Hello,

We are a young company that inspects power lines and pipelines. We need a battery drone that takes off and lands vertically, cruises on a fixed wing, and works from unmanned charging docks. Our first customers are waiting, so we want the first aircraft in their hands soon and expect to change details after that. We plan on 60 a year. It is a premium tool: reliability comes before price, though price still counts.

It has to carry 5 kg of inspection equipment under the body, changed by hand without tools, and cruise for half an hour. Ready to fly, without that equipment, it should weigh no more than 20 kg. The dock's shelter leaves room for 2.4 x 2.4 m and 0.8 m of height, propellers included.

The dock is fixed. Its bars centre the aircraft by two landing runners, 496 mm apart between centres. Two sprung contacts in the left bar press from outside, 54 mm apart and 26 mm above the pad, with their middle 70 mm ahead of the pad's centre. They give 16 A for lithium packs of up to 14 cells in series. We'd like a full charge within two and a half hours. Landings are automatic, but the aircraft must stand a sink rate of 0.7 m/s with full load.

It lives outdoors, from -25 to 55 °C, in rain and dust, to IP55.

Our crews must be able to lock out the motors while they handle the aircraft, and the pilot must be able to stop them from afar. A technician should be able to change a battery or a motor in the field with hand tools.

Please tell us plainly where you can't meet something.

Regards,
Head of operations

The designer's answer:

**1. What the dock and the half hour ask**

I design for 29.3 kg at take-off: an estimated 24.3 kg for the aircraft and 5 kg of payload. That is 287 N. The shelter sets the rotors' size, and the load cases are hover, peak thrust, cruise and a 0.7 m/s landing.

**2. Fixed rotors, with the wing between them**

Tilting rotors would serve both hover and cruise, but put a loaded joint and an actuator at every motor. I keep the lift rotors fixed and add one pusher.

Four lift stations stand at x ±686 and y ±655 mm, with 792 mm propellers. The front and rear discs leave a gap of 518 mm. The 382 mm wing lies in it, but for the last few millimetres of its trailing edge. Eight separate 580 mm discs, four in a row on each side, would also fit 2.4 m, but the inner four would blow on the wing.

The aircraft cruises 10° nose down, so the rotors lean into the wind. The wing's flat underside stands at 13.5° to the booms and so meets the air at 3.5°. At 25 m/s and a lift coefficient of 0.7, its 0.70 m² carries 0.5 x 1.225 x 25² x 0.70 x 0.7 = 188 N. The rotors keep turning and carry the rest.

**3. Two motors at each corner**

Four single rotors would need about twice the torque per motor, and one stopped motor would bring the aircraft down. I stack two contra-rotating rotors at each corner. If one stops, the aircraft balances on six, at 287 / 6 = 48 N and 2.7 N m each. That is above their rating, and how long they bear it has to be tested.

- Hover thrust is 287 / 8 = 36 N per rotor. A pair's ideal power is 72 N x 7.7 m/s = 550 W; at half that efficiency, four pairs draw 4.4 kW.
- Hover asks an estimated 2.0 N m of each motor, against 2.2 rated and 3.5 peak. Thrust follows torque, so the peak lifts 3.5 / 2.0 = 1.75 times the weight.
- The pusher asks about 1.9 N m in cruise, against 2.2 rated.
- The motors drive directly, without reducers. Their two 6901 bearings stand 19 mm apart. A hub moment of 10 N m loads each with 10 / 0.019 = 530 N, against a static rating of about 1.5 kN. The dynamic rating, about 2.9 kN, gives (2.9 / 0.53)³ = 164 million turns, some 1300 h at hover speed.

**4. Steering without flaps**

The rotors turn in cruise anyway, so they also steer, and the wing needs no servos or hinges. Reaction torque alone yaws weakly: 2.0 / 36 = 0.056 N m per newton shifted between rotors. Both motors of a pod lean 6.5° inboard, which adds sin 6.5° x 0.655 = 0.074. The turning senses are chosen so that the two add.

**5. Spars and booms**

Moulded carbon would be lighter, but its moulds would have to be settled before the first flight. For wing, frame and booms I use metal, ply and spruce, which can change from one aircraft to the next; only the body's skin needs a mould. The price is mass.

- The main spar is 7075 tube, 32 x 1. At peak thrust each boom lifts 4 x 63 N, 543 mm outboard of the body mount: 137 N m. Net of the pin hole that gives about 210 MPa, well under the yield of some 500.
- The booms are the same tube. At the 12 mm cable hole, peak thrust gives 78 N m and about 160 MPa. Both sums are static: fatigue at the holes' edges, where stress is up to three times as high, has to be worked out before release.
- The wing has 0.3 mm 5052 skins on 3 mm birch ribs and spruce stringers.

**6. Packs under the wing, payload under the packs**

Two 44.4 V, 16 Ah packs hold 1421 Wh. Half an hour at an estimated 2.2 kW takes 1100, and two minutes of hover 147.

The packs weigh 7.3 kg. In the nose, 350 mm forward, they would move the balance 7.3 x 350 / 29.3 = 87 mm. The front motors would then need about 2.3 N m in hover, above their rating. So the packs lie at the rotors' centre, and the nose takes the power electronics and the computer.

A folded 5052 chassis of 1.5 mm carries packs, wing and legs. Keepers hold each pack to its floor, so the battery door carries no pack. The payload slides on two rails under that door and is held by a hand-pulled latch.

**7. Legs that spring**

The skids are 42CrMo4 tube, 14 x 0.6, hardened and tempered. With a section modulus of 81 mm³ and a yield of about 1300 MPa they spring back from 105 N m at most; what an uneven landing brings is still to be calculated. Flanges 8 mm wide stiffen the chassis keels that take the legs' push. At the root of each keel's front arm, a single sheet might still yield slightly in a landing at 0.7 m/s. A 1.5 mm doubler, bonded on outside, raises the section modulus there from 1.6 to 3.0 cm³, which cuts the stress to 1.6 / 3.0 = 53%. It runs forward past the keel's 28 mm hole, where a single sheet would bear about as much stress as at the root. Ahead of the doubler the leg's lever is 60 mm, against 182 at the root, and the sheet's modulus 0.9 cm³: 60 / 182 x 1.6 / 0.9 = 59%. The pair weighs 0.10 kg. A shoe on the left runner carries two gilded contacts.

**8. Power, cables and rain**

All controllers at their limits draw 8 x 29 + 34 = 266 A, so I buy a 300 A solid-state switch. A master button turns everything off, a safety button opens the motor supply, and the pilot's stop does the same by radio. An ideal diode keeps the skid contacts dead off the dock.

Each pod's leads run through the wing to a sealed, screw-locked plug in the saddle, then inside the boom. The lift motors' speed controllers put their heat sinks in ducts that the downwash passes through: 13 W x 1.9 K/W gives an estimated rise of 25 K. Body, housing and wing are sealed, but for small drains. Pods and saddles shed rain and drain; their electronics are potted or varnished.

**Making, at 60 a year**

- Chassis, keel doublers, bridge, panel, doors, rails: 5052, laser cut, most of them folded. Bends need an inside radius of 2 mm.
- Fuselage halves: ASA, vacuum formed to 1 mm, with 3° of draft, then routed.
- Clamps, joiners, mounts, leg sockets: 6061, milled. Motor plates: 7075, milled.
- Pusher mount: 6061, turned.
- Pod covers, saddle fairings, housing, frames: PA12, powder printed, so they need no tools.
- Spars and booms: drawn tube, cut; cross holes drilled in a jig.
- Skids: steel tube, bent soft to a radius of 28 mm and drilled, then hardened and tempered.
- Wing skins: 5052, laser cut and rolled. Ribs and stringers: laser cut.
- Bought: motors, propellers, controllers, packs, avionics, connectors, fasteners.

**Assembly and service**

1. Bond the doublers to the chassis, then fit cradle, bridge, leg sockets and equipment panel to it.
2. Close the two shells round it and bond in the rims and the door frame. Fit the electronics through the nose door, then plug in the skids.
3. Build the wing on its lower skin. Slide the spars through, lay the cables and close it with the upper skin.
4. Lower the wing's mounts between the keels and drive four M6 screws from outside.
5. Build the pods on the booms, plug each boom in and clamp it under the wing.
6. Fit housing and tail boom, then packs, doors and, last, propellers.

To change a pack, take off the battery door with its rails, pull the plug and swing four keepers aside. To change a lift motor, take off its propeller and both halves of the pod cover, unscrew its speed controller to reach the plug, and unscrew the motor's plate.

**Check against the brief**

- Payload 5 kg: to be tested. Hover uses 2.0 of 2.2 N m, a thin margin, which the stiffer booms will narrow.
- Payload changed without tools: met, by rails and one latch.
- Mass 20 kg: missed, at an estimated 24.3 kg. Carbon alone can't cure it: wing, frame and booms weigh an estimated 2.8 + 1.0 + 0.8 = 4.6 kg, and it would save only part of that. The rest would have to come out of the packs, and so out of the half hour. Will you take the aircraft at this mass, plus what stiffer booms add?
- Half an hour of cruise: to be tested. The reserve is about 170 Wh, of which the heavier booms will take some, and the wing's share of the lift is unproved. Packs aged to 1247 / 1421 = 88% of their capacity have no reserve left and must be replaced by then.
- Shelter: met, at 2.15 x 2.10 x 0.71 m over the discs.
- Dock: met, with runners 496 mm apart, and contacts 54 mm apart, 26 mm up and 70 mm forward. The packs have 12 cells in series, of 14 allowed.
- Charge in 2.5 h: to be tested. 32 Ah / 16 A is 2 h, plus the taper at the end.
- Landing at 0.7 m/s: to be tested in a drop test, which has to show above all that the keels' front arms don't yield.
- IP55: to be tested, above all at pods, saddles and the open motors.
- -25 to 55 °C: missed for charging, which stops above 45 °C. Charging at 55 °C needs cells rated for it; or may the aircraft wait for its packs to cool, on such days until the evening? Cold packs warm themselves first. Flight is to be tested.
- Motor lock-out and remote stop: drawn, as two buttons and the radio command, but not shown to be safe. All three rely on one solid-state switch, which can fail closed. The motor supply needs a second, independent break, which isn't in the model yet.
- Field changes with hand tools: met for packs and lift motors. The pusher's motor is changed together with its boom; a new motor on the old boom needs fresh sealant round its leads.
- Price: not costed; I need quotes for 60 a year.
- Reliability: missed. Known weak spot: the pods' roll vibration, estimated at 55 to 73 Hz, lies near twice the hover speed (about 71 Hz). The first aircraft needs a vibration run. A pod that breaks off could bring the aircraft down on someone, so the booms need a wider tube, with clamps and saddles to match, stiff enough in twist to lift this vibration clear above twice the rotors' top speed: 71 x √1.75 = 94 Hz at peak thrust. Its size has to be worked out, and it adds mass.

The model that follows doesn't have the wider booms yet, nor the clamps and saddles to match, nor the second break in the motor supply. I won't release it for flight before it has them all; mass and charging wait for your answer. I can't yet say how soon your first customers get theirs.

design.py (build123d, millimetres) builds the pieces and their assembly, and ends with product, the parts list, where each made piece names the folder of its shop programs. Its other words: bodies: what moves as one, the first standing still; joins: how the copies of a body hold; joints: a tree, each at 0 in the pose drawn; holds_by: the pair that keeps a setting, or hand, or load; cables: drawn only; order: each copy with the way it comes from, and how far; show: about six seconds of the product at work; carries: the load of its use; yearly: how many are made in a year; spec: the ratings, loads, sizes and flows of such a product; drives: what moves each axis; tools: tool points with their payload; balances: it walks, flies, swims or balances. Part 1 of 5:

FILE: design.py
"""Coaxial VTOL fixed-wing inspection drone: eight canted lift rotors on two booms, a wing, a pusher, a deep nose and skids.

x runs along the span toward the aircraft's left, the nose points to -y, and the skids stand on z = 0.
"""
from functools import cache
from math import atan, cos, degrees, hypot, pi, radians, sin, tan

from build123d import *


SIDES = (-1, 1)  # the aircraft's right and left
CORNERS = [(-1, -1), (1, -1), (1, 1), (-1, 1)]  # front right, front left, rear left, rear right
POLES = [(1, "red"), (-1, "black")]
FOOT = (Align.CENTER, Align.CENTER, Align.MIN)
HANG = (Align.CENTER, Align.CENTER, Align.MAX)
SHEET, BEND_IN = 1.5, 2
COVER_WALL, FAIRING_WALL, COVER_GAP, DOOR_T = 1.2, 1, 0.2, 0.8
PITCHES, CLEAR, CLINCH = {3: 0.5, 4: 0.7, 6: 1, 8: 1.25}, {3: 3.4, 4: 4.5, 6: 6.6, 8: 8.4}, {3: 4.2, 4: 5.4, 6: 8.7}  # ISO 261, ISO 273, clinch nuts' holes
PILOT, DOWEL_D, DOWEL_L, GROMMET_D, DRAIN_D = 2.4, 4, 12, 12, 2.5
PACK_D, PUSHER_PHASE_D, FEED_D, PHASE_D, BRANCH_D = 6.5, 3.6, 3, 2.4, 2  # single wires: 8 AWG in silicone; 10, 12, 14 and 16 AWG in PTFE
TWO_CORE, LIGHT_PAIR, FOUR_CORE, EIGHT_CORE, COAX_D = 2, 1.6, 3.2, 3, 2.5  # jacketed leads: a pair of 22 AWG, one of 28 AWG, two twisted pairs of 26 AWG, slim Ethernet, RG316
PAIR, BEND_SHARE = FEED_D / 2 + 0.2, 3.4  # half the pitch of a feed's two wires, and a bend's radius in diameters

# Booms and rotors
BOOM_X, BOOM_Z, ROTOR_Y = 686, 471, 655
TUBE_D, TUBE_WALL = 32, 1
CANT = 6.5  # both motors of a pod lean inboard
LIFT_R, LIFT_PITCH, PUSHER_R, PUSHER_PITCH = 396, 254, 250, 330
UPPER_ANGLES, LOWER_ANGLES, PUSHER_ANGLE = (38.5, 40, 41, 38), (-39, -41.5, -40.5, -41), 33
HUB_H, HUB_D, PUSHER_SLIM = 9, 38, 0.68
# A blade: share of the radius, chord, leading edge ahead of the axis, thickness
BLADE = [(0.02, 32, 16, 7.8), (0.08, 35, 17, 7.8), (0.14, 52, 19, 7), (0.22, 68, 21, 6.2), (0.32, 67, 21, 5.4), (0.5, 58, 20, 4.4), (0.7, 46, 18, 3.5), (0.88, 35, 16, 2.6), (1, 27, 14, 2)]
MOTOR_D, MOTOR_H, MOTOR_BASE_D = 88, 37, 60
MOTOR_PCD, PROP_PCD, SPIGOT_D, PROP_PLATE_D, PROP_PLATE_T = 40, 23, 10, 34, 2.5
STATOR_D, STATOR_Z, STATOR_H, SLOTS, TOOTH_W, BEARINGS_Z, LEADS_R = 81, 14, 12, 36, 2.6, (2, 21), 26

# Pod, about the boom's axis at the rotors: x outboard, y toward its nose
POD_HALF, POD_TOP, POD_BOX, POD_EDGE = 35, 33, -78, 7
POD_COLLAR = [(-137, 23), (-113, 24.5), (-98, 32), (-74, 32)]  # y, radius
POD_NOSE = [(52, POD_HALF, POD_TOP, POD_TOP, POD_EDGE), (70, 33.5, 30.5, 32, 10), (86, 26, 21, 27, 13), (96, 17, 11, 20, 11), (101, 8, 0, 12, 4.5)]  # y, half width, top, bottom, edge radius
DUCT_FROM, DUCT_TO, DUCT_H, DUCT_X, GILL_Y, GILL_W = -59, 42, 41, 43, -46, 5
POD_DRAIN, DUCT_WALL, DUCT_SLOT = (25, 44), 1.6, 5.4
POD_SCREWS = [(-122, 22.5), (-122, -22.5), (88, -3)]  # y, z
SEAT, PLATE_T, PLATE_W, PLATE_SCREW_X = 26, 4, 40, 11
CLAMP_Y, CLAMP_T, CLAMP_HALF, PINCH_X, PINCH_Z, SLIT = 50, 8, 27, 22, 11, 1.2
ESC_Z, ESC_L, ESC_H, ESC_LEDGE, ESC_LEAD_Z = 19, 82, 36, 5, 3.8
SINK_W, SINK_L, SINK_H, FIN_H, PIN_W, PIN_PITCH = 28, 74, 6.5, 14.3, 2, 4  # the speed controller's heat sink
PHASE_PLUG, PHASE_PLUG_L, PHASE_PLUG_IN, PHASE_PITCH, PHASE_SOCKET_Y, PHASE_SOCKET_L = (21, 8), 14, 7, 4, -30, 13
SPACER_Z, SPACER_L, BOARD_T, LIGHT_Y, LIGHT_Z = 21, 12, 1.6, 78, -23
POD_PLUG, POD_PLUG_Y, POD_FEED, POD_LIGHT, LIGHT_PLUG = (18, 12, 24), -4.5, (4.5, -6.5), (-14, -14), (5.9, 4.5, 8)  # on the pod board
BRANCH_PLUG, BRANCH_FROM, BRANCH_Y, BRANCH_PIN_X, BRANCH_PINS = (15.6, 5.2, 21), 3.4, 10.5, 9, (-4.5, 0.5, 5.3)  # its pins, from its middle: plus, minus, signal pair
BRANCH_YS = {side: [BRANCH_Y + side * pin for pin in BRANCH_PINS] for side in SIDES}  # two like sockets lie back to back

# Wing, in its own frame: u back from the leading edge, v up from the flat underside
SPAN, CHORD, INCIDENCE, WING_Y, WING_Z = 1828, 382, 13.5, -109, 556
SKIN, RIB_T = 0.3, 3
NOSE_R, ARC_GAP = 10.5, 1
NOSE_LAP = 50  # degrees by which the lower skin laps inside the upper
UPPER_ARCS = [(NOSE_R + SKIN, 58), (108, 12), (300, 14.5), (436, 20.5)]  # outer radius and turn, from the leading edge back
SPAR_U, SPAR_V, REAR_U, REAR_V, REAR_D, REAR_WALL, SPAR_HALF = 112, 24, 250, 14, 16, 0.8, 712
RIB_XS, OUTER_RIB_X, RIB_TO, NOTCH_HALF, NOTCH_US = (85, 170, 260, 344, 425, 505, 586), 810, 352, 16.5, (291, 337)
SADDLE_BAY, CLOSED_TO, FILLER_TO = 18, CHORD - 1, CHORD - 8  # half the gap between a saddle's closing ribs; they and the tip plates run to the trailing edge's glue line
WING_VENT_U = CHORD - 10  # each outer panel breathes and drains at its lowest edge
STRINGER_W, STRINGER_H, STRINGER_PLAY, STRINGER_END = 3, 4, 0.1, BOOM_X - SADDLE_BAY - RIB_T
# Stringers: the x at which they start, their u under the upper skin, and their u on the lower
STRINGERS = {"Long": (-STRINGER_END, (44, 71, 97), (44, 77, 285, 337)), "Upper": (RIB_XS[0] - RIB_T / 2, (124, 151, 179, 210, 245, 295), ()), "Lower": (RIB_XS[1] - RIB_T / 2, (), (114, 152, 190, 237))}
SPAR_PLAY, SPAR_LEAD_IN = 0.3, 0.4  # room for epoxy round the spars, and the chamfer on their ends
LOOM_US, LOOM_V, SIGNAL_V, PUSHER_LOOM_U, LOOM_HOLE = (158, 187), 11, 14.5, 199, 11  # where the leads run along the wing
BOOM_PLUG, BOOM_PLUG_H, BOOM_PLUG_IN, WING_SOCKET_H, SOCKET_PLATE = (26, 20), 10, 6, 18.5, (50, 61)
JACK_X, JACK_D, JACK_POST, JACK_EAR = 21, 7, 3, 4  # two screws lock each boom plug to its socket
PUSHER_ESC, ESC_PLATE_XS, ESC_PLATE_US, OVAL = (316, 280), (255, 349), (188, 340), (26, 14)  # under the left wing
OVAL_U, PHASE_WINDOW = PUSHER_LOOM_U + 10, (23, 31)  # for its supply, and for its socket and plug
POST_X, POST_U, POST_V, POST_D, POST_H, FOOT_TOP = 334, 139, 49.2, 20, 54, 3
WING = Pos(0, WING_Y, WING_Z) * Rot(-INCIDENCE, 0, 0)
SPAR = (WING * Pos(0, SPAR_U, SPAR_V)).position
REAR = (WING * Pos(0, REAR_U, REAR_V)).position

# Saddles and wing mounts
SLEEVE = [(-70, 22), (-35, 27.5), (0, 30.4), (90, 31), (170, 29), (235, 24)]  # y, radius
NECK_FROM, NECK_TO, NECK_HALF = -52, 215, 28
SADDLE_SCREWS = [(-34, 38), (62, -23), (160, -22)]  # y and z from the boom's axis
SADDLE_DRAINS = (40, 74)
WEB, CAP_HALF, CAP_SCREW, CAP_EAR, CAP_GAP, FEET_Y, FOOT_H = 10, 26, 21, 11, 0.5, (5, 107), 21
JOINER_T, JOINER_FILLET, JOINER_ARCH_R = 12, 5, 20  # a saddle joiner's web, and the blends from its legs into its feet and its arch
CABLE_YS, ROOT_BOLTS, ROOT_PLAY, ROOT_LEAD_IN = (42, 70), [(-18, 503), (110, 477)], 0.3, 1.5

# The cruise frame lies level in forward flight: s back from the main spar, h up
CRUISE_TILT = 10
CRUISE = Pos(SPAR) * Rot(-CRUISE_TILT, 0, 0)
TAIL_H, TAIL_D, PUSHER_S, MOUNT_D, MOUNT_STEP_D, MOUNT_STEP, MOUNT_NECK_D, MOUNT_L = 7, 25, 506, 86, 52, 2, 31, 38
TAIL_FROM, TAIL_BLOCKS, TAIL_BLOCK, TAIL_BLOCK_T, TAIL_PIN_S, TAIL_LEADS_S = 140, (149, 192), 34, 12, 484, 450
TAIL_BOLT_UP = 23  # the bolts pass over the boom, and over the housing's rim
BAYONET_Y, BAYONET_W, BAYONET_TURN, BAYONET_PIN, TAIL_PLUG_AT = -5.8, 5, 29, 8, (103, 14)  # the slot in the boom's end, its dowel's length, and s and h of the motor's plug
TRAY_H, TRAY_FROM, TRAY_TO, TRAY_HALF, PYLON_FLANGE = 56, 69, 290, 40, (90, 200)
TRAY_SCREWS = [(side * 29, s) for side in SIDES for s in (105, 185)]
TRAY_POSTS = [(-34, 73.5), (34, 73.5), (0, 283)]
CONTROLLER_S, RADIO_S, RADIO_X, AIRSPEED_X, AIRSPEED_S, DAMPER_H = 131, 236, 20, 31.5, 145, 5
CARRIER_L, PORT_PITCH, PORT_ROWS, PORT_Z = 94.5, 13, (27, 40), 13.3  # the flight controller's carrier
RADIO_H, LINK_JACK, STUB_D, STUB_H, SMA_D = 22, (0, 28), 10, 28, 6.35  # SMA, 1/4-36

# Avionics housing, in the cruise frame: s, half width, half width of the flat belly, bottom, widest line, top, fullness above and below, tuck
HOUSING = [(-134, 30, 14, 80, 86, 92, 3, 3, 0), (-127, 42, 16, 73, 86, 99, 3, 2.8, 0), (-105, 54, 16, 63, 85, 109, 3, 2.6, 0), (-60, 67, 16, 51, 84, 121, 2.8, 2.5, 0), (0, 73, 16, 43, 84, 130, 2.8, 2.5, 0),
           (55, 75, 16, 40, 84, 138, 2.8, 2.5, 0), (150, 73, 16, 38, 84, 139, 2.8, 2.5, 0), (250, 65, 13, 38, 85, 133, 2.7, 2.4, 0), (335, 54, 9, 46, 87, 124, 2.6, 2.3, 0),
           (402, 39, 5, 61, 88, 111, 2.4, 2.2, 0), (433, 24, 3, 73, 88, 101, 2.2, 2.1, 0), (443, 11, 2, 82, 88, 94, 2, 2, 0)]
PYLON_FROM, PYLON_TO, PYLON_HALF, PYLON_R = -24, 236, 48, 30
HOOD = [(47, 160), (55, 84), (70, 74), (78, 36), (197, 17), (206, 58), (275, 58), (316, 74), (334, 106), (342, 160)]  # the grey cover's edge, s and h
HOUSING_SEAM, HOUSING_LAP, HOUSING_FOOT = 110, 6, 9  # two prints, lapped, each with a flange that is bonded to the wing
PYLON_WALL, HOUSING_FRAMES = 1.6, (255, 276)
RIM_DEEP, RIM_WIDE, HOOD_SEAT, HOOD_TAB = 5, 3.5, 2.6, 7.5  # the rims that press the cover's seal, and the screws' seats and tabs
HOOD_SCREWS = [(67, 63, 100), (43, 120, 36), (43, 172, 28), (47, 318, 96)]  # x where the cover meets the tab, s and h
PYLON_SLOT, PYLON_SEAL_D, PYLON_SEAL_W, PYLON_SEAL_H, PYLON_SEAL_T = 33, 35.5, 45, 36, 10
CAP_S, CAP_W, CAP_H0, CAP_H1, CAP_LEAD_S, CAP_FEET = -20, 70, 129, 146, 0, 40
PROBE_X, PROBE_H, PROBE_FROM, PROBE_TO, PROBE_D, PITOT_D = 103, 85, -120, -14, 13, 6
PITOT_L, STATIC_AT, HOSE_D = 60, 13, 2.5

DECK_Z, DECK_END, SHELL_WALL, GLUE_LINE = 428, 240, 1, 0.15
TAPE_W, TAPE_T, ACCESS_D, FLANK_LEAN, NOSE_DRAIN = 25, 0.5, 12, 8, (17, -388)
FRAME_PLAY, FRAME_LAP, WINDOW_PLAY = 0.6, 5, 1  # frames and window in the shells' openings, each side
SHELL_DRAFT = 3  # the crown rises and the belly falls to a slight ridge
BODY = [(-724, 16, 2, 329, 338, 347, 2, 2.2, 0), (-716, 40, 4, 310, 337, 364, 2, 2.3, 10), (-695, 68, 7, 282, 335, 392, 2.1, 2.4, 14), (-660, 95, 12, 255, 329, 425, 2.3, 2.5, 14),
        (-590, 128, 24, 216, 319, 477, 2.6, 2.6, 12), (-520, 150, 40, 188, 313, 522, 3, 2.7, 8), (-440, 166, 62, 163, 312, 560, 3.4, 2.8, 3), (-380, 175, 80, 151, 312, 577, 3.6, 2.8, 0),
        (-340, 178, 92, 152, 316, 583, 3.7, 2.8, 0), (-305, 180, 106, 171, 328, 586, 3.7, 2.8, 0), (-275, 181, 120, 215, 350, 586, 3.7, 2.7, 0), (-245, 181, 126, 285, 385, 585, 3.7, 2.6, 0),
        (-215, 181, 132, 355, 425, 583, 3.7, 2.5, 0), (-185, 181, 140, 395, 452, 580, 3.7, 2.4, 0), (-150, 181, 148, 420, 468, 576, 3.7, 2.4, 0), (-115, 180, 151, DECK_Z, 474, 572, 3.8, 2.4, 0),
        (-60, 179, 151, DECK_Z, 474, 564, 4, 2.4, 0), (40, 177, 151, DECK_Z, 470, 546, 4.4, 2.4, 0), (150, 173, 151, DECK_Z, 462, 522, 4.6, 2.4, 0), (260, 167, 151, DECK_Z, 454, 498, 4.6, 2.4, 0)]
SEAL_GAP, SEAL_T, SEAL_FRONT, SADDLE_R = 1.4, 2, 18, 10  # under the wing
KEEL_X, FLOOR_Z, FLOOR_FROM, FLOOR_TO, KEEL_FROM = 150, 429.5, -128, 232, -378
KEEL_TOP, KEEL_FLANGE = [(KEEL_FROM, 470), (-38, 523)], 8  # y and z of each keel's upper edge, from the front leg to past the bridge, and how far its flange stands out
KEEL_BACK, KEEL_RELIEF = [(-20, 518), (FLOOR_TO - 2, 465.5)], (-31, 515, 12)  # that edge under the wing, on to the rear leg; y, z and radius of the relief between both flanges
KEEL_SWEEP = [(FLOOR_FROM - 10, 441, 20), (FLOOR_FROM, 435.5, 4)]  # y, z and radius of the two rounds in which its lower edge runs into the floor
KEEL_DOUBLER = [(-250, 433), (-72, 433), (-72, 514), (-250, 486)]  # y and z, under the keel's flange and ahead of the bridge's screws
FLOOR_WINDOW, FLOOR_WINDOW_Y = (240, 78), 178
# The packs lie under the wing, where they balance the aircraft
PACK_VOLTS = 44.4
PACK_W, PACK_L, PACK_H, BAY_Y, PAD_T = 126, 190, 75, -1, 6
BAY_STOP_D, BAY_STOP_L, BAY_GASKET_T = 7.1, 5, 5  # the door is drawn against M4 standoffs, which leave its foam 3.5
BAY, BAY_WINDOW, BAY_DOOR, BAY_RIM = (256, 194), (264, 221), (290, 248), (300, 258)  # the openings of floor and gasket, the door and its rim
POCKET, LINER_T, LINER_H, PLUG_Z, PLUG_SUNK, PLUG_ROOM = (257, 195), 3, 15, 12, 44, (64, 22)  # the packs lie in foam, and their plugs in a recess that opens downward
CRADLE_H, CRADLE_BEAM, CRADLE_HALF, CRADLE_FOOT = 36, 2, 144, 2
KEEPER_X, KEEPER_Y, KEEPER_W, KEEPER_T, KEEPER_NOSE, KEEPER_HEEL = 47, 104, 16, 3, 18, 6  # four turn buttons under each pack
KEEPER_PIVOTS = [(side * PACK_W / 2 + x * KEEPER_X, y * KEEPER_Y) for side in SIDES for x, y in CORNERS]
RAIL_SCREW_X, RAIL_SCREW_Y, RAIL_L, RAIL_DROP, RAIL_LIP, LATCH_X, LATCH_Y = 136, 117, 284, 15, 24, 98, 93
RAIL_SCREWS = [(x * RAIL_SCREW_X, y * RAIL_SCREW_Y) for y in SIDES for x in (-1, 0, 1)]
BAY_SCREWS = RAIL_SCREWS + [(x * 139, y * RAIL_SCREW_Y / 3) for x, y in CORNERS]
BRIDGE_Y, BRIDGE_Z, BRIDGE_W, LOOM_Z, COMB_T, BRIDGE_SCREWS = -55, 508.5, 32, 524, 10, [(-62.5, 494), (-47.5, 494)]
LANES, TRUNK_PITCH = (56, 41, 26, -41, -56), 3.4  # x of the five feeds over the packs, and the pitch of the leads to the housing
STAY_Y, STAY_Z, WINDOW_Y, WINDOW_Z, WINDOW_T, WINDOW = -300, 455, -364, 145.5, 5, (84, 30)
HATCH_LEAN, ROUTER_TILT = 25, 30  # the opening is routed from below, so many degrees from upright
HATCH = Plane((0, -245, 285), x_dir=(1, 0, 0), z_dir=(0, cos(radians(HATCH_LEAN)), -sin(radians(HATCH_LEAN)))).location  # the nose's rear wall
HATCH_SIZE, HATCH_FACE, DOOR_X, DOOR_SIZE, FRAME_T, BUTTON_X, BUTTON_PITCH, BUTTON_L = (284, 186), 6.5, -14, (254, 184), 2, 127, 34, 20
DOOR_STOP_D, DOOR_STOP_L, DOOR_GASKET_T = 7.6, 2, 3  # the door is drawn against bosses that stand in its foam
DOOR_SCREWS = [(DOOR_X + x * (DOOR_SIZE[0] / 2 - 8) / 3, y * (DOOR_SIZE[1] / 2 - 8)) for x in (-3, -1, 1, 3) for y in (-1, 0, 1) if y or abs(x) == 3]
PANEL_XS, PANEL_TOP, PANEL_FLANGE_YS, PANEL_DROP, SENSOR_X, SENSOR_OUT, STANDOFF_L, POWER_BOARD_T = (-100, 128), 19, (-40, -246), 262, 22, 24, 8, 2
BRACKET_HALF, BRACKET_SCREW, STUB_X = 38.5, (26, -235), 62  # the sensors' bracket, and the antennas' tabs
COAX_HOLE = (-STUB_X, BRACKET_SCREW[1])
# x, y, width and height on the panel: each unit and each of its screws lies straight ahead of the door's opening
POWER_BOARD, SWITCH_UNIT, COMPUTER, CHARGE_UNIT = (54, -154, 140, 72), (82, -218, 84, 52), (-58, -170, 76, 104), (10, -208, 52, 30)
REGULATOR, STACK_L, CHARGE_UNIT_H = (*COMPUTER[:2], COMPUTER[3], COMPUTER[2]), 35, 16  # the regulator board stands on end, on spacers over the computer
UNIT_H, UNIT_FOOT, PLUG_H, PANEL_FOOT_X = 28, 3, 24, 86
PLUG_XS, PLUG_Y, PLUG_PITCH, FEED_PADS = (-48, -24, 0, 24, 48), 22, 7.2, [(18, -19), (44, -19)]  # AMASS XT60, and two M8 terminals
TERMINAL_W, TERMINAL_H, BUSBAR_W, BUSBAR_T, BUSBAR_L, BLOCK_H = 16, 11, 20, 1.5, 29, 12  # the busbars, hole to hole, and the switch's terminal block
REGULATOR_INS, FIVE_VOLT_OUTS, TWELVE_VOLT_OUTS, PAYLOAD_OUT = [(45, -2), (45, 22)], [(-44, 3), (-44, 22)], [(-44, -10), (-44, -22)], (36, -28)

# Skids, each in its splayed plane: y, and t up from the runner's axis
SKID_X, LEG_D, LEG_WALL, SPLAY, RAKE, BEND_R = 248, 14, 0.6, 15, 6.5, 28
SKID_FRONT, SKID_REAR, KNEE_Y, KNEE_T, LEG_TOP = -310, 182, 254, 104, 470
BRACES_T, BRACE_WALL = (126, 392), 1
CLIP_REACH, CLIP_W, CLIP_T, CHARGE_D, CHARGE_HOLE, GUIDE_Y = 18, 12, 0.8, 2, 8, 4.15
SOCKET_Z, SOCKET_H, SOCKET_T, SOCKET_IN, SOCKET_KEEL, SOCKET_PANEL = 450, 32, 20, 19, (6, 8), [(-45, 11), (14, -8)]
SHOE_Y, SHOE_L, CONTACT_PITCH, CONTACT_UP, CONTACT_Z, CONTACT_T = -70, 110, 54, 17, 9.5, 1
SOCKET_T_UP = (SOCKET_Z - LEG_D / 2) / cos(radians(SPLAY))
SOCKET_X = SKID_X - SOCKET_T_UP * sin(radians(SPLAY))
SOCKET_OUT = KEEL_X - SHEET - SOCKET_X
SOCKET_RAKE = degrees(atan(tan(radians(RAKE)) / cos(radians(SPLAY))))
SOCKET_LEAN = degrees(atan(sin(radians(SPLAY)) / hypot(tan(radians(RAKE)), cos(radians(SPLAY)))))


# ---------------------------------------------------------------- Places

def facing(point, way):
    """A place at the point whose z looks that way."""
    return Plane(point, z_dir=way).location


def spot(frame, x=0, y=0, z=0):
    return (frame * Pos(x, y, z)).position


def toward(frame, x=0, y=0, z=1):
    return (spot(frame, x, y, z) - frame.position).normalized()


def on(frame, *points):
    return [spot(frame, *point) for point in points]


def beside(points, offset):
    """The same way for a neighbour in a bundle, which starts at this offset."""
    points, offset = [Vector(p) for p in points], Vector(offset)
    ways = [(b - a).normalized() for a, b in zip(points, points[1:])]
    offset -= ways[0] * offset.dot(ways[0])
    out = [points[0] + offset]
    for point, before, after in zip(points[1:], ways, ways[1:]):
        mitre = (before + after).normalized()
        out.append(point + offset - before * (offset.dot(mitre) / before.dot(mitre)))
        offset -= mitre * 2 * offset.dot(mitre)
    return [*out, points[-1] + offset]


def ring(diameter, count=4, start=45):
    return [(diameter / 2 * cos(radians(start + 360 * k / count)), diameter / 2 * sin(radians(start + 360 * k / count))) for k in range(count)]


def corners(unit, inset=5):
    """The four fixing holes of a board or box (x, y, width, height), about its middle."""
    return [(x * (unit[2] / 2 - inset), y * (unit[3] / 2 - inset)) for x, y in CORNERS]


def pod(sx, sy):
    return Pos(sx * BOOM_X, sy * ROTOR_Y, BOOM_Z)


def motor_seat(sx, sy, up):
    """On the pod clamps' seat, z along the motor's shaft."""
    return pod(sx, sy) * Rot(0, -sx * up * CANT, 0) * Rot(0, 90 - 90 * up, 0) * Pos(0, 0, SEAT)


def skid_frame(side):
    return Plane((side * SKID_X, 0, LEG_D / 2), x_dir=(0, 1, 0), z_dir=(cos(radians(SPLAY)), 0, side * sin(radians(SPLAY)))).location


def leg_y(end, t):
    """The front (-1) or rear (1) leg's y at the height t."""
    return (SKID_FRONT if end < 0 else KNEE_Y + KNEE_T * tan(radians(RAKE))) - t * tan(radians(RAKE))


def socket(side, end):
    return Pos(side * SOCKET_X, leg_y(end, SOCKET_T_UP), SOCKET_Z) * Rot(SOCKET_RAKE, 0, 0)


def on_leg(side, end, z):
    """Where a leg's axis passes the height z."""
    t = (z - LEG_D / 2) / cos(radians(SPLAY))
    return spot(skid_frame(side), leg_y(end, t), t)


PANEL = Pos(0, leg_y(-1, SOCKET_T_UP), SOCKET_Z) * Rot(SOCKET_RAKE, 0, 0) * Plane((0, -SOCKET_T / 2, 0), x_dir=(-1, 0, 0), z_dir=(0, 1, 0)).location
FLOOR = Pos(0, BAY_Y, FLOOR_Z)  # its underside, in the middle of the bay
BAY_AT = FLOOR * Pos(0, 0, SHEET - BAY_STOP_L - DOOR_T)  # the battery door's underside


# ---------------------------------------------------------------- Holes and sketches

def sink(d, depth):
    """A round hole down from each active location."""
    Cylinder(d / 2, depth, align=HANG, mode=Mode.SUBTRACT)


def plain(at, along, d, depth, **more):
    return {"at": tuple(at), "along": tuple(along), "d": d, "depth": depth, **more}


def tapped(at, along, size, depth):
    return plain(at, along, size - PITCHES[size], depth + 2.5 * PITCHES[size], tap=size, tap_depth=depth)


def dowelled(at, along, depth):
    """Reamed with room for retaining compound."""
    return plain(at, along, DOWEL_D - 0.2, depth, ream=DOWEL_D + 0.05)


def drill(holes):
    """Cuts a list of drilled, tapped and reamed holes; threads stand at their major diameter."""
    for hole in holes:
        with Locations(facing(hole["at"], -Vector(hole["along"]))):
            sink(hole.get("ream", hole["d"]), hole["depth"])
            if "tap" in hole:
                sink(hole["tap"], hole["tap_depth"])
            if "countersink" in hole:
                Cone(0, hole["countersink"] / 2, hole["countersink"] / 2, align=HANG, mode=Mode.SUBTRACT)


def rounded(points, radius):
    """A polygon with its corners rounded; a point's third number is a radius of its own."""
    with BuildSketch() as shape:
        Polygon(*[p[:2] for p in points], align=None)
        for p in points:
            if (r := p[2] if len(p) > 2 else radius) > 0:
                fillet(shape.vertices().sort_by_distance((p[0], p[1], 0))[0], r)
    face = shape.faces()[0]
    return Sketch([face if face.normal_at().Z > 0 else -face])


def symmetric(points):
    """An outline from its half at +x."""
    return [*points, *[(-p[0], *p[1:]) for p in reversed(points)]]


def slab(x0, x1, y0, y1, z0, z1):
    return Solid.make_box(abs(x1 - x0), abs(y1 - y0), abs(z1 - z0), Plane((min(x0, x1), min(y0, y1), min(z0, z1))))


def rod(d, start, end):
    way = Vector(end) - Vector(start)
    return Solid.make_cylinder(d / 2, way.length, Plane(start, z_dir=way))


def folded(points, inside=BEND_IN):
    """The section of a sheet that is bent along these points of its middle line."""
    with BuildLine() as middle:
        FilletPolyline(*points, radius=inside + SHEET / 2)
    with BuildSketch() as strip:
        trace(middle.line, SHEET)
    return strip.sketch


# ---------------------------------------------------------------- Flowing bodies

def outline(y, half, flat, z0, mid, z1, n_up, n_down, tuck, seam=None):
    """An outline across y: crown, bilges and a flat belly. n is 2 for an ellipse and 4 for a full section. With seam, only what lies beyond that x."""
    up, down = ((8 * 2 ** (-1 / n) - 4) / 3 for n in (n_up, n_down))
    drop = down * (mid - z0)
    draft, lean = (0 if seam is None else tan(radians(SHELL_DRAFT))), drop * tan(radians(tuck))
    turn = flat + down * (half - flat) - lean / 2
    crown = [(0, z1), (up * half, z1 - up * half * draft), (half, mid + up * (z1 - mid - half * draft)), (half, mid)]
    bilge = [(half, mid), (half - lean, mid - drop), (turn, z0 + (turn - flat) * draft), (flat, z0)]
    edges = [Edge.make_bezier(*[(side * x, y, z) for x, z in points]) for side in ((1, -1) if seam is None else (1,)) for points in (crown, bilge)]
    if seam is None:
        return Wire([*edges, Edge.make_line((flat, y, z0), (-flat, y, z0))])
    rest = [(flat, y, z0), (seam, y, z0 - (flat - seam) * draft), *[(seam, y, z1 - seam * draft)] * (seam < 0), (0, y, z1)]
    return Wire([*edges, *[Edge.make_line(a, b) for a, b in zip(rest, rest[1:])]])


def even(rows, count):
    """Rows at even steps, on curves that pass through the given ones and never overshoot them."""
    steps = [hypot(b[0] - a[0], max(abs(v - u) for u, v in zip(a[1:6], b[1:6]))) for a, b in zip(rows, rows[1:])]
    rates = [[(v - u) / h for u, v in zip(a, b)] for a, b, h in zip(rows, rows[1:], steps)]
    slopes = [rates[0], *([2 * p * q / (p + q) if p * q > 0 else 0 for p, q in zip(a, b)] for a, b in zip(rates, rates[1:])), rates[-1]]
    out = []
    for i in range(count):
        s, k = i * sum(steps) / (count - 1), 0
        while k < len(steps) - 1 and s > steps[k]:
            s, k = s - steps[k], k + 1
        t, h = s / steps[k], steps[k]
        out.append([(1 + 2 * t) * (1 - t) ** 2 * a + t * (1 - t) ** 2 * h * p + t * t * (3 - 2 * t) * b + t * t * (t - 1) * h * q for a, b, p, q in zip(rows[k], rows[k + 1], slopes[k], slopes[k + 1])])
    return out


def hull(rows, count, wall=0.0, seam=None):
    """A smooth solid along y through the rows; with a wall, the room inside it."""
    rows = even(rows, count)
    if wall:
        near = [(rows[max(k - 1, 0)], rows[min(k + 1, count - 1)]) for k in range(count)]
        inset = lambda a, b, i: wall * hypot(1, (b[i] - a[i]) / (b[0] - a[0]))
        rows = [[r[0], r[1] - inset(a, b, 1), r[2], r[3] + inset(a, b, 3), r[4], r[5] - inset(a, b, 5), *r[6:]] for r, (a, b) in zip(rows, near)]
        for k, j, way in ((0, 1, 1), (-1, -2, -1)):
            part = wall / abs(rows[j][0] - rows[k][0])
            rows[k] = [a + (b - a) * part for a, b in zip(rows[k], rows[j])]
    return Solid.make_loft([outline(*r, seam) for r in rows])


def upper_line(inset=0.0):
    """The wing's upper surface as arcs and flats: (start, middle or None, end) in u and v."""
    u, v, heading, out = inset - SKIN, NOSE_R, 90, []
    for k, (radius, turn) in enumerate(UPPER_ARCS):
        r = radius - inset
        cu, cv = u + r * sin(radians(heading)), v - r * cos(radians(heading))
        on = lambda a: (cu - r * sin(radians(a)), cv + r * cos(radians(a)))
        out.append(((u, v), on(heading - turn / 2), on(heading - turn)))
        (u, v), heading = on(heading - turn), heading - turn
        flat = ARC_GAP if k < len(UPPER_ARCS) - 1 else (v - (2 * SKIN - inset)) / sin(radians(-heading))
        out.append(((u, v), None, (u + flat * cos(radians(heading)), v + flat * sin(radians(heading)))))
        u, v = out[-1][2]
    return out


def chain(steps):
    for start, middle, end in steps:
        ThreePointArc(start, middle, end) if middle else Line(start, end)


def aerofoil(inset=0.0, to=CHORD - 1):
    """The wing's section as far back as u = to, for Plane.YZ."""
    top = upper_line(inset)
    (u0, v0), _, (u1, v1) = top[-1]
    with BuildSketch() as shape:
        with BuildLine():
            chain(top[:-1])
            Polyline((u0, v0), (to, v0 + (v1 - v0) * (to - u0) / (u1 - u0)), (to, inset), (NOSE_R, inset))
            RadiusArc((NOSE_R, inset), (inset, NOSE_R), NOSE_R - inset)
            Line((inset, NOSE_R), top[0][0])
        make_face()
    return shape.sketch


def blade_section(r, chord, lead, thick, pitch, hand):
    """An aerofoil at radius r that rounds off into the hub's slab near the root."""
    grown = min(1, max(0, (r - 24) / 50))
    grown = grown * grown * (3 - 2 * grown)
    angle, sides = min(atan(pitch / (2 * pi * r)), radians(23)) * grown, []
    for side in (1, -1):
        points = []
        for c, foil, slab, camber in ((0, 0, 0, 0), (0, 0.6, 0.55, 0), (0.4, 0.6, 0.55, 0.05), (0.8, 0.22, 0.55, 0.02), (1, 0.1, 0.25, 0)):
            t = side * thick * (grown * foil + (1 - grown) * slab) + grown * camber * chord
            points.append(Vector(r, hand * (lead - c * chord * cos(angle) - t * sin(angle)), HUB_H / 2 + (0.3 - c) * chord * sin(angle) + t * cos(angle)))
        sides.append(Edge.make_bezier(*points))
    return Wire([*sides, Edge.make_line(sides[0] @ 1, sides[1] @ 1)])


def blades(radius, pitch, hand, slim=1.0):
    """Two twisted blades on a hub; hand 1 lifts toward +z when it turns anticlockwise."""
    rows = even([(share * radius, chord * slim, lead * slim, thick, 0, 0) for share, chord, lead, thick in BLADE], 20)
    blade = Solid.make_loft([blade_section(*row[:4], pitch, hand) for row in rows])
    with BuildPart() as propeller:
        Cylinder(HUB_D / 2, HUB_H, align=FOOT)
        with PolarLocations(0, 2):
            add(blade)
    return propeller.part


# ---------------------------------------------------------------- Rotors

def propeller(radius, pitch, hand, slim=1.0):
    with BuildPart() as part:
        add(blades(radius, pitch, hand, slim))
        with Locations((0, 0, HUB_H)):
            sink(SPIGOT_D + 0.1, HUB_H)
            with Locations(*ring(PROP_PCD)):
                sink(CLEAR[3], HUB_H)
    return part.part


def make_anticlockwise_propeller():
    return propeller(LIFT_R, LIFT_PITCH, 1)


def make_clockwise_propeller():
    return propeller(LIFT_R, LIFT_PITCH, -1)


def make_pusher_propeller():
    return propeller(PUSHER_R, PUSHER_PITCH, -1, PUSHER_SLIM)


PROP_PLATE_HOLES = [plain((x, y, PROP_PLATE_T), (0, 0, -1), CLEAR[3], PROP_PLATE_T + 2, countersink=6.72) for x, y in ring(PROP_PCD)]  # ISO 10642 M3


def make_propeller_plate(drilled=True):
    with BuildPart() as plate:
        with BuildSketch():
            Circle(PROP_PLATE_D / 2)
            Circle(4, mode=Mode.SUBTRACT)
        extrude(amount=PROP_PLATE_T)
        drill(PROP_PLATE_HOLES if drilled else [])
    return plate.part


def stator_core():
    """Yoke and teeth: 17 cm3 of steel."""
    with BuildSketch() as core:
        with PolarLocations(STATOR_D / 2 - 5, SLOTS):
            Rectangle(14, TOOTH_W)
        Circle(STATOR_D / 2, mode=Mode.INTERSECT)
        Circle(30)
        Circle(27.5, mode=Mode.SUBTRACT)
    return Pos(0, 0, STATOR_Z) * core.sketch


def make_motor_stator():
    """Base, bearing tube and hub of aluminium, and the core of the outrunner; z = 0 is its mounting face."""
    top = STATOR_Z + STATOR_H
    with BuildPart() as stator:
        with BuildSketch(Plane.XZ):
            Polygon((12, 0), (MOTOR_BASE_D / 2, 0), (MOTOR_BASE_D / 2, 4.5), (15, 4.5), (15, STATOR_Z), (28, STATOR_Z), (28, top), (26.5, top), (26.5, STATOR_Z + 2.5), (15, STATOR_Z + 2.5),
                    (15, 27), (12, 27), (12, BEARINGS_Z[1]), (10.5, BEARINGS_Z[1]), (10.5, BEARINGS_Z[0] + 6), (12, BEARINGS_Z[0] + 6), align=None)
        revolve()
        extrude(stator_core(), STATOR_H)
        with Locations(*ring(MOTOR_PCD)):
            Cylinder(4, 10, align=FOOT)
            Cylinder(2, 8.5, align=FOOT, mode=Mode.SUBTRACT)
    return stator.part


def make_motor_winding():
    with BuildPart() as winding:
        with BuildSketch(Plane.XZ):
            with Locations((34.7, STATOR_Z + STATOR_H / 2)):
                RectangleRounded(9.2, STATOR_H + 6, 2.5)
        revolve()
        extrude(stator_core(), STATOR_H, mode=Mode.SUBTRACT)
    return winding.part


def make_motor_rotor():
    """Bell with its magnets, shaft, retainer and propeller seat."""
    bell, gap = MOTOR_D / 2, STATOR_D / 2 + 0.5
    with BuildPart() as rotor:
        with BuildSketch(Plane.XZ):
            Polygon((0, 0.6), (7.5, 0.6), (7.5, 1.9), (5.98, 1.9), (5.98, 27.1), (7.5, 27.1), (7.5, 29), (17, 29), (20, 31), (bell - 3, 30), (bell - 1.2, 28), (bell - 1.2, STATOR_Z + STATOR_H), (gap, STATOR_Z + STATOR_H),
                    (gap, STATOR_Z), (bell - 1.2, STATOR_Z), (bell - 1.2, 8.5), (bell, 8.5), (bell, 30), (bell - 2, 32), (PROP_PLATE_D / 2 + 2, 33.5), (PROP_PLATE_D / 2, 35), (PROP_PLATE_D / 2, MOTOR_H),
                    (SPIGOT_D / 2, MOTOR_H), (SPIGOT_D / 2, MOTOR_H + 3.5), (SPIGOT_D / 2 - 0.5, MOTOR_H + 4), (0, MOTOR_H + 4), align=None)
        revolve()
        with BuildSketch(Plane.XY.offset(29.5)):
            with PolarLocations(35, 6):
                SlotOverall(20, 5, rotation=90)
        extrude(amount=6, mode=Mode.SUBTRACT)
        with Locations(*[(x, y, MOTOR_H) for x, y in ring(PROP_PCD)]):
            sink(3, 6)
    return rotor.part


def make_motor_bearing():
    """6901, sealed."""
    with BuildPart() as bearing:
        Cylinder(12, 6, align=FOOT)
        Cylinder(6, 6, align=FOOT, mode=Mode.SUBTRACT)
    return bearing.part


def keyed(width, thickness, cut):
    """A plug's section: two cut corners key it."""
    x, y = width / 2, thickness / 2
    return rounded(symmetric([(x, -y), (x, y - cut), (x - cut, y)]), 0)


def phase_tongue(grow=0.0):
    return keyed(PHASE_PLUG[0] - 2 + 2 * grow, PHASE_PLUG[1] - 2 + 2 * grow, 2)


def make_phase_socket():
    """z = 0 is its mouth.."""
    with BuildPart() as socket:
        Box(*PHASE_PLUG, PHASE_SOCKET_L, align=HANG)
        extrude(phase_tongue(), -PHASE_PLUG_IN, mode=Mode.SUBTRACT)
    return socket.part


def make_phase_plug():
    """z = 0 is its shoulder.."""
    with BuildPart() as plug:
        add(pad(*PHASE_PLUG, PHASE_PLUG_L))
        extrude(phase_tongue(0.015), -PHASE_PLUG_IN)
    return plug.part


PHASE_SOCKET = Pos(0, PHASE_SOCKET_Y, -PHASE_PLUG[1] / 2 - 0.5) * Rot(-90, 0, 0)  # on the controller's back


def make_speed_controller():
    """Potted, on a back plate with four ears and the motor's socket, with a sealing ledge round its heat sink; its back is z = 0, its supply comes in at +y."""
    with BuildPart() as esc:
        with BuildSketch():
            Rectangle(ESC_H, 2 * CLAMP_Y)
            with Locations((0, -CLAMP_Y), (0, CLAMP_Y)):
                RectangleRounded(2 * ESC_Z + 7, CLAMP_T, 3)
            with GridLocations(2 * ESC_Z, 2 * CLAMP_Y, 2, 2):
                Circle(CLEAR[3] / 2, mode=Mode.SUBTRACT)
        extrude(amount=1.5)
        Box(ESC_H, ESC_L, ESC_LEDGE, align=FOOT)
        Box(SINK_W, SINK_L, SINK_H, align=FOOT)
        with BuildSketch(Plane.XY.offset(SINK_H)):  # pins, which take the wind from above or ahead: 100 cm2
            with GridLocations(PIN_PITCH, PIN_PITCH, SINK_W // PIN_PITCH, SINK_L // PIN_PITCH):
                Rectangle(PIN_W, PIN_W)
        extrude(amount=FIN_H - SINK_H)
        add([PHASE_SOCKET * make_phase_socket(), slab(-PHASE_PLUG[0] / 2, PHASE_PLUG[0] / 2, PHASE_SOCKET_Y - PHASE_SOCKET_L, PHASE_SOCKET_Y, -1, 1)])
    return esc.part


def make_duct_gasket():
    """On the controller's ledge."""
    with BuildPart() as gasket:
        with BuildSketch():
            RectangleRounded(ESC_H, ESC_L, 2)
            Rectangle(SINK_W + 0.4, SINK_L + 0.4, mode=Mode.SUBTRACT)
        extrude(amount=SEAL_T)
    return gasket.part


# ---------------------------------------------------------------- Pods

def on_seat(x, up):
    """A point of the clamp's upper or lower seat, x across it."""
    return x * cos(radians(CANT)) - SEAT * sin(radians(CANT)), up * (x * sin(radians(CANT)) + SEAT * cos(radians(CANT)))


def pod_clamp_profile():
    inboard = (-CLAMP_HALF + SEAT * sin(radians(CANT))) / cos(radians(CANT))
    return rounded([(CLAMP_HALF, -23.5), (CLAMP_HALF, PINCH_Z, 1), (16, PINCH_Z, 2.5), (*on_seat(17.5, 1), 1), on_seat(-17, 1), (-CLAMP_HALF, 11), (*on_seat(inboard, -1), 1), on_seat(17.5, -1)], 2)


POD_CLAMP_HOLES = [*[tapped((on_seat(x, up)[0], 0, on_seat(x, up)[1]), (sin(radians(CANT)), 0, -up * cos(radians(CANT))), 4, 8.2) for up in SIDES for x in (-PLATE_SCREW_X, PLATE_SCREW_X)],
                   *[tapped((side * CLAMP_HALF, 0, -ESC_Z), (-side, 0, 0), 3, 7.5) for side in SIDES], dowelled((-CLAMP_HALF, 0, 0), (1, 0, 0), 15)]
PINCH_TAP, POD_CLAMP_BORE = 10.5, TUBE_D + 0.04


def make_pod_clamp():
    """Slit clamp on the boom."""
    with BuildPart() as clamp:
        extrude(Plane.XZ * pod_clamp_profile(), CLAMP_T / 2, both=True)
        Cylinder(POD_CLAMP_BORE / 2, CLAMP_T, rotation=(90, 0, 0), mode=Mode.SUBTRACT)
        chamfer([e for e in clamp.edges().filter_by(GeomType.CIRCLE) if e.radius > 10], 0.5)
        with Locations(*[(0, 0, side * SPACER_Z) for side in SIDES]):
            Cylinder(1.5, CLAMP_T, rotation=(90, 0, 0), mode=Mode.SUBTRACT)
        add(slab(0, CLAMP_HALF, -CLAMP_T, CLAMP_T, -SLIT / 2, SLIT / 2), mode=Mode.SUBTRACT)
        drill([plain((PINCH_X, 0, PINCH_Z), (0, 0, -1), CLEAR[4], PINCH_Z), tapped((PINCH_X, 0, 0), (0, 0, -1), 4, PINCH_TAP), *POD_CLAMP_HOLES])
    return clamp.part


PLATE_SCREWS = [(x * PLATE_SCREW_X, y * CLAMP_Y) for x, y in CORNERS]
MOTOR_PLATE_HOLES = [plain((x, y, PLATE_T), (0, 0, -1), CLEAR[4], PLATE_T + 2, countersink=8.96) for x, y in PLATE_SCREWS]  # ISO 10642 M4


def make_motor_plate(drilled=True):
    """Solid, with milled edges: a rotor's hub moment pulses twice a turn, and the pod swings with it by up to 10 N m.."""
    end = CLAMP_Y + 6.5
    with BuildPart() as plate:
        with BuildSketch():
            add(rounded(symmetric([(17.5, -end, 4), (17.5, -44), (PLATE_W / 2, -26), (PLATE_W / 2, 26), (17.5, 44), (17.5, end, 4)]), 30))
            Circle(10, mode=Mode.SUBTRACT)
            with Locations(*ring(MOTOR_PCD)):
                Circle(CLEAR[4] / 2, mode=Mode.SUBTRACT)
        extrude(amount=PLATE_T)
        drill(MOTOR_PLATE_HOLES if drilled else [])
    return plate.part


def pod_section(y, half, top, bottom, edge, wall):
    half, wedge = half - wall, (half - wall) * tan(radians(CANT))
    top, bottom = ((v - wall) / cos(radians(CANT)) for v in (top, bottom))
    return Plane.XZ.offset(-y) * rounded([(-half, wedge - bottom), (half, -wedge - bottom), (half, top + wedge), (-half, top - wedge)], edge - wall)


def pod_body(wall=0.0):
    """Collar, wedge-shaped box with a cooling duct on each side, and nose."""
    rows = [(y - wall * share, *rest) for share, (y, *rest) in zip((0, 0.1, 0.5, 0.8, 1), POD_NOSE)]
    (mouth, _), *_, (root, _) = POD_COLLAR
    with BuildPart() as body:
        loft([pod_section(*row, wall) for row in rows])
        extrude(pod_section(*POD_NOSE[0], wall), POD_NOSE[0][0] - POD_BOX - wall, dir=(0, -1, 0))
        ends = [mouth + 6 * wall, *[y + wall / 2 for y, _ in POD_COLLAR[1:-1]], root]
        revolve(rounded([(0, ends[0], 0), *[(r - wall, y, edge) for (_, r), y, edge in zip(POD_COLLAR, ends, (3, 10, 16, 0))], (0, root, 0)], 0), Axis.Y)
        with BuildSketch(Plane.XZ.offset(wall - DUCT_TO)):
            RectangleRounded(2 * (DUCT_X - wall), DUCT_H - 2 * wall, 3 - wall)
        extrude(amount=DUCT_TO - DUCT_FROM - 2 * wall)
    return body.part


def half_shell(shell, side, screws):
    """One half of a shell that parts at x = 0: the screws' heads lie in the -x half and cut their threads in the other."""
    with BuildPart() as half:
        add(shell)
        split(bisect_by=Plane.YZ, keep=Keep.TOP if side > 0 else Keep.BOTTOM)
        for y, z in screws:
            add([rod(PILOT, (0, y, z), (8, y, z))] if side > 0 else [rod(3.2, (0, y, z), (-3, y, z)), rod(6.2, (-3, y, z), (-40, y, z))], mode=Mode.SUBTRACT)
    return half.part

@cache
def pod_shell():
    with BuildPart() as room:
        add(pod_body(FAIRING_WALL))
        add([rod(9.4, (-40, y, z), (40, y, z)) for y, z in POD_SCREWS], mode=Mode.SUBTRACT)
        add(rod(9, (0, LIGHT_Y, LIGHT_Z - 1), (0, LIGHT_Y, -40)), mode=Mode.SUBTRACT)
        add([slab(side * (POD_HALF - DUCT_WALL), side * POD_HALF, DUCT_FROM, DUCT_TO, -DUCT_H / 2, DUCT_H / 2) for side in SIDES], mode=Mode.SUBTRACT)  # the ducts' inner walls
    with BuildPart() as shell:
        add(pod_body())
        add([rod(9, (-10, y, z), (10, y, z)) for y, z in POD_SCREWS[:2]])
        add(room.part, mode=Mode.SUBTRACT)
        add(rod(TUBE_D, (0, -140, 0), (0, -100, 0)), mode=Mode.SUBTRACT)
        add(rod(5.1, (0, LIGHT_Y, LIGHT_Z), (0, LIGHT_Y, -40)), mode=Mode.SUBTRACT)
        add([rod(MOTOR_BASE_D + 0.6, (0, 0, 0), (-50 * sin(radians(CANT)), 0, up * 50 * cos(radians(CANT)))) for up in SIDES], mode=Mode.SUBTRACT)
        add([slab(side * (POD_HALF + 1.8), side * (DUCT_X - 2.4), DUCT_FROM - 1, DUCT_TO + 1, -15, 15) for side in SIDES], mode=Mode.SUBTRACT)
        add([slab(side * (DUCT_X - 3), side * (DUCT_X + 1), GILL_Y - GILL_W / 2, GILL_Y + GILL_W / 2, -15, 15) for side in SIDES], mode=Mode.SUBTRACT)
        add(slab(-POD_HALF - 1, POD_HALF + 1, -SINK_L / 2 - 0.5, SINK_L / 2 + 0.5, -SINK_W / 2 - 0.5, SINK_W / 2 + 0.5), mode=Mode.SUBTRACT)  # for the heat sinks
        for side in SIDES:  # each duct is open above and below its heat sink, and the rotors' downwash goes through
            add(slab(side * (POD_HALF + 0.4), side * (POD_HALF + 0.4 + DUCT_SLOT), -SINK_L / 2, SINK_L / 2, -DUCT_H, DUCT_H), mode=Mode.SUBTRACT)
        add(rod(DRAIN_D, (*POD_DRAIN, 0), (*POD_DRAIN, -40)), mode=Mode.SUBTRACT)
    return shell.part


def mirrored(shape, plane=Plane.YZ):
    with BuildPart() as part:
        add(shape)
        mirror(about=plane, mode=Mode.REPLACE)
    return part.part


@cache
def make_outer_pod_cover():
    return half_shell(pod_shell(), 1, POD_SCREWS)


@cache
def make_inner_pod_cover():
    return half_shell(pod_shell(), -1, POD_SCREWS)


def make_mirrored_outer_pod_cover():
    return mirrored(make_outer_pod_cover())


def make_mirrored_inner_pod_cover():
    return mirrored(make_inner_pod_cover())


POD_BOARD_OUTLINE, FEED_PIN_D, BRANCH_PIN_D = symmetric([(16, -25), (27.5, -14), (27.5, 14), (18, 25)]), 3.8, 1.9


def make_pod_board():
    with BuildPart() as board:
        with BuildSketch():
            Polygon(*POD_BOARD_OUTLINE, align=None)
            with Locations((0, -SPACER_Z), (0, SPACER_Z)):
                Circle(1.6, mode=Mode.SUBTRACT)
            for d, points in ((FEED_PIN_D, [(side * POD_FEED[0], POD_FEED[1]) for side in SIDES]), (BRANCH_PIN_D, [(side * BRANCH_PIN_X, y) for side in SIDES for y in BRANCH_YS[side][:2]])):
                with Locations(*points):
                    Circle(d / 2, mode=Mode.SUBTRACT)
        extrude(amount=BOARD_T)
    return board.part


def latched(width, thickness, length):
    """A board socket and its plug together, with the latch that joins them."""
    with BuildPart() as plug:
        extrude(keyed(width, thickness, 2), length)
        add(slab(-2.5, 2.5, 0, thickness / 2 + 1.5, length / 3, length - 2))
    return plug.part


def make_pod_plug():
    """Stands in the boom's mouth, and comes out with the board on the leads' slack.."""
    return latched(*POD_PLUG)


def make_controller_plug():
    """Lies on the board's front.."""
    return latched(*BRANCH_PLUG)


def make_light_plug():
    """JST PH, two pins.."""
    with BuildPart() as plug:
        Box(*LIGHT_PLUG, align=FOOT)
    return plug.part


def tube(d, wall, start, end, holes=()):
    """A length of tube along z, with its cross holes."""
    with BuildPart() as part:
        with BuildSketch(Plane.XY.offset(start)):
            Circle(d / 2)
            Circle(d / 2 - wall, mode=Mode.SUBTRACT)
        extrude(amount=end - start)
        drill(holes)
    return part.part


# Along the boom, z is the aircraft's y and +y its underside; x is outboard on the left boom
BOOM_HALF = ROTOR_Y + CLAMP_Y + CLAMP_T / 2 + 1
BOOM_HOLES = [*[plain((0, -TUBE_D / 2, y), (0, 1, 0), GROMMET_D, 9) for y in CABLE_YS], *[plain((0, TUBE_D / 2, y), (0, -1, 0), DOWEL_D + 0.1, 5) for y in FEET_Y],
              *[plain((side * TUBE_D / 2, 0, end * (ROTOR_Y - CLAMP_Y)), (-side, 0, 0), DOWEL_D + 0.1, 5) for side, end in CORNERS]]


def make_boom():
    return tube(TUBE_D, TUBE_WALL, -BOOM_HALF, BOOM_HALF, BOOM_HOLES)


def grommet(d, wall=TUBE_WALL, hole=GROMMET_D):
    """As it sits in the wall of a tube that lies along z."""
    with BuildPart() as part:
        add(tube(d + 2, wall + 2, -10, 10))
        add(rod(hole + 2, (0, 0, 0), (0, -d, 0)), mode=Mode.INTERSECT)
        add([tube(d, wall, -12, 12, [plain((0, -d / 2, 0), (0, 1, 0), hole, d / 2)]), rod(hole - 2, (0, 0, 0), (0, -d, 0))], mode=Mode.SUBTRACT)
    return part.part


def make_boom_grommet():
    return grommet(TUBE_D)


# ---------------------------------------------------------------- Wing

def boom_notches(start):
    with BuildSketch() as notches:
        with Locations(*[(side * BOOM_X, start + 100) for side in SIDES]):
            SlotOverall(200, 2 * NOTCH_HALF, rotation=90)
    return notches.sketch


POST_HOLES = [plain((side * POST_X, POST_U, POST_V + 2), (0, 0, -1), 6.6, 5) for side in SIDES]


def make_upper_skin(holes=POST_HOLES):
    outer, inner = upper_line(), upper_line(SKIN)
    slope, edge = radians(90 - sum(turn for _, turn in UPPER_ARCS)), outer[-1][2]
    with BuildPart() as skin:
        with BuildSketch(Plane.YZ):
            with BuildLine():
                chain(outer[:-1] + inner[:-1])
                Line(outer[0][0], inner[0][0])
                Polyline(outer[-1][0], edge, (edge[0] + SKIN * sin(slope), edge[1] - SKIN * cos(slope)), inner[-1][0])
            make_face()
        extrude(amount=SPAN / 2, both=True)
        with BuildSketch():
            add(rounded(symmetric([(21, 106), (21, 125), (38, 125), (38, 322), (21, 322), (21, 344)]), 4))  # under the pylon
            add(boom_notches(NOTCH_US[1]))
        extrude(amount=60, mode=Mode.SUBTRACT)
        drill(holes)
    return skin.part


ROOT_X = KEEL_X - SHEET - ROOT_PLAY - WEB / 2
PUSHER_ESC_SCREWS = [(PUSHER_ESC[0] + x * ESC_Z, PUSHER_ESC[1] + y * CLAMP_Y) for x, y in CORNERS]
SOCKET_PLATE_U = sum(LOOM_US) / 2


def lower_section():
    """Flat, and rolled up round the leading edge."""
    with BuildSketch() as shape:
        with BuildLine():
            rolls = [CenterArc((NOSE_R, NOSE_R), NOSE_R - inset, -90, -90 - NOSE_LAP) for inset in (0, SKIN)]
            Polyline(rolls[0] @ 0, (CHORD - 1, 0), (CHORD - 1, SKIN), rolls[1] @ 0)
            Line(rolls[0] @ 1, rolls[1] @ 1)
        make_face()
    return shape.sketch


def inside_skins(to):
    with BuildSketch() as shape:
        add(aerofoil(SKIN, to))
        add(lower_section(), mode=Mode.SUBTRACT)
    return shape.sketch


def controller_openings(d):
    """For the nuts of the pusher's controller, its grommet and its socket."""
    with BuildSketch() as openings:
        with Locations(*PUSHER_ESC_SCREWS):
            Circle(d / 2)
        with Locations((PUSHER_ESC[0], OVAL_U)):
            SlotOverall(*OVAL, rotation=90)
        with Locations((PUSHER_ESC[0], PUSHER_ESC[1] - PHASE_SOCKET_Y - 1)):
            RectangleRounded(*PHASE_WINDOW, 2)
    return openings.sketch


def make_lower_skin():
    with BuildPart() as skin:
        extrude(Plane.YZ * lower_section(), SPAN / 2, both=True)
        with BuildSketch():  # openings for cables, joiners and mounts, and the vents
            with Locations((0, 174)):
                RectangleRounded(156, 92, 10)
            with Locations(*[(side * BOOM_X, 174) for side in SIDES]):
                RectangleRounded(2 * NOTCH_HALF, 184, 4)
            with Locations(*[(side * ROOT_X, 174) for side in SIDES]):
                RectangleRounded(WEB + 2, 184, 2)
            with Locations(*[(side * OUTER_RIB_X, WING_VENT_U) for side in SIDES]):
                Circle(DRAIN_D / 2)
            add(boom_notches(NOTCH_US[0]))
            add(controller_openings(7.4))
        extrude(amount=5, both=True, mode=Mode.SUBTRACT)
    return skin.part


def make_controller_plate():
    """Bonded under two ribs of the left wing."""
    with BuildPart() as plate:
        with BuildSketch():
            add(rounded([(ESC_PLATE_XS[x > 0], ESC_PLATE_US[y > 0]) for x, y in CORNERS], 8))
            add(controller_openings(CLINCH[3]), mode=Mode.SUBTRACT)
            with Locations((ESC_PLATE_XS[0] + 24, PUSHER_ESC[1])):
                RectangleRounded(26, 76, 8, mode=Mode.SUBTRACT)
        extrude(amount=SHEET)
    return plate.part


def make_oval_grommet():
    """Grips plate and skin."""
    with BuildPart() as part:
        for z, height, grow, mode in ((-1, 1, 4, Mode.ADD), (0, SHEET + SKIN, 0, Mode.ADD), (SHEET + SKIN, 1, 4, Mode.ADD), (-1, 5, -2, Mode.SUBTRACT)):
            with BuildSketch(Plane.XY.offset(z)):
                SlotOverall(OVAL[0] + grow, OVAL[1] + grow)
            extrude(amount=height, mode=mode)
    return part.part


def potted(room, frame, leads):
    """Sealant that fills a room, in the frame's coordinates, round the leads (diameter, points) that pass through it."""
    with BuildPart() as seal:
        add(room)
        for d, points in leads:
            with BuildLine(mode=Mode.PRIVATE) as way:
                FilletPolyline(*[spot(frame.inverse(), *point) for point in points], radius=BEND_SHARE * d) if len(points) > 2 else Line(*[spot(frame.inverse(), *point) for point in points])
            sweep(Plane(way.line @ 0, z_dir=way.line % 0) * Face(Wire.make_circle(d / 2)), way.wire(), mode=Mode.SUBTRACT)
    return seal.part


def make_oval_seal():
    """In the oval grommet, round the supply and the signal of the pusher's controller.."""
    with BuildPart() as room:
        with BuildSketch(Plane.XY.offset(-1)):
            SlotOverall(OVAL[0] - 2, OVAL[1] - 2)
        extrude(amount=SHEET + SKIN + 2)
    return potted(room.part, OVAL_GROMMET, [(d, points) for d, _, points in pusher_supply()])


def make_loom_seal():
    """In a closing rib, round a pod's leads."""
    rise = (SIGNAL_V - LOOM_V) / 2
    with BuildPart() as seal:
        with BuildSketch():
            Circle(LOOM_HOLE / 2)
            for d, points in ((FEED_D, [(-PAIR, -rise), (PAIR, -rise)]), (FOUR_CORE, [(0, rise)])):
                with Locations(*points):
                    Circle(d / 2, mode=Mode.SUBTRACT)
        extrude(amount=RIB_T)
    return seal.part


def make_socket_plate():
    """Bonded under the saddle's ribs."""
    with BuildPart() as plate:
        with BuildSketch():
            RectangleRounded(*SOCKET_PLATE, 4)
            with Locations(*[(0, u - SOCKET_PLATE_U) for u in LOOM_US]):
                RectangleRounded(BOOM_PLUG[0] + 0.4, BOOM_PLUG[1] + 0.4, 2, mode=Mode.SUBTRACT)
        extrude(amount=SHEET)
    return plate.part


def plug_tongue(grow=0.0):
    return keyed(BOOM_PLUG[0] - 4 + 2 * grow, BOOM_PLUG[1] - 4 + 2 * grow, 4)


JACKS = [(side * JACK_X, 0) for side in SIDES]


def make_wing_socket():
    """z = 0 is its mouth, under the flange, which has a threaded post at each end.."""
    with BuildPart() as socket:
        add([pad(BOOM_PLUG[0] + 4, BOOM_PLUG[1] + 4, SHEET), pad(*BOOM_PLUG, SHEET + WING_SOCKET_H)])
        with BuildSketch():
            SlotCenterToCenter(2 * JACK_X, JACK_D)
        extrude(amount=SHEET)
        with Locations(*JACKS):
            Cylinder(JACK_D / 2, JACK_POST, align=HANG)
            Cylinder(1.5, 2 * JACK_POST, mode=Mode.SUBTRACT)
        extrude(plug_tongue(), BOOM_PLUG_IN, mode=Mode.SUBTRACT)
    return socket.part


def make_boom_plug():
    """The crimped contacts of a pod's harness pass the boom's grommet, and click into it."""
    with BuildPart() as plug:
        add(Pos(0, 0, -BOOM_PLUG_H) * pad(*BOOM_PLUG, BOOM_PLUG_H))
        extrude(plug_tongue(0.015), BOOM_PLUG_IN)
        with BuildSketch(Plane.XY.offset(-JACK_POST)):
            SlotCenterToCenter(2 * JACK_X, JACK_D)
            with Locations(*JACKS):
                Circle(CLEAR[3] / 2, mode=Mode.SUBTRACT)
        extrude(amount=-JACK_EAR)
    return plug.part
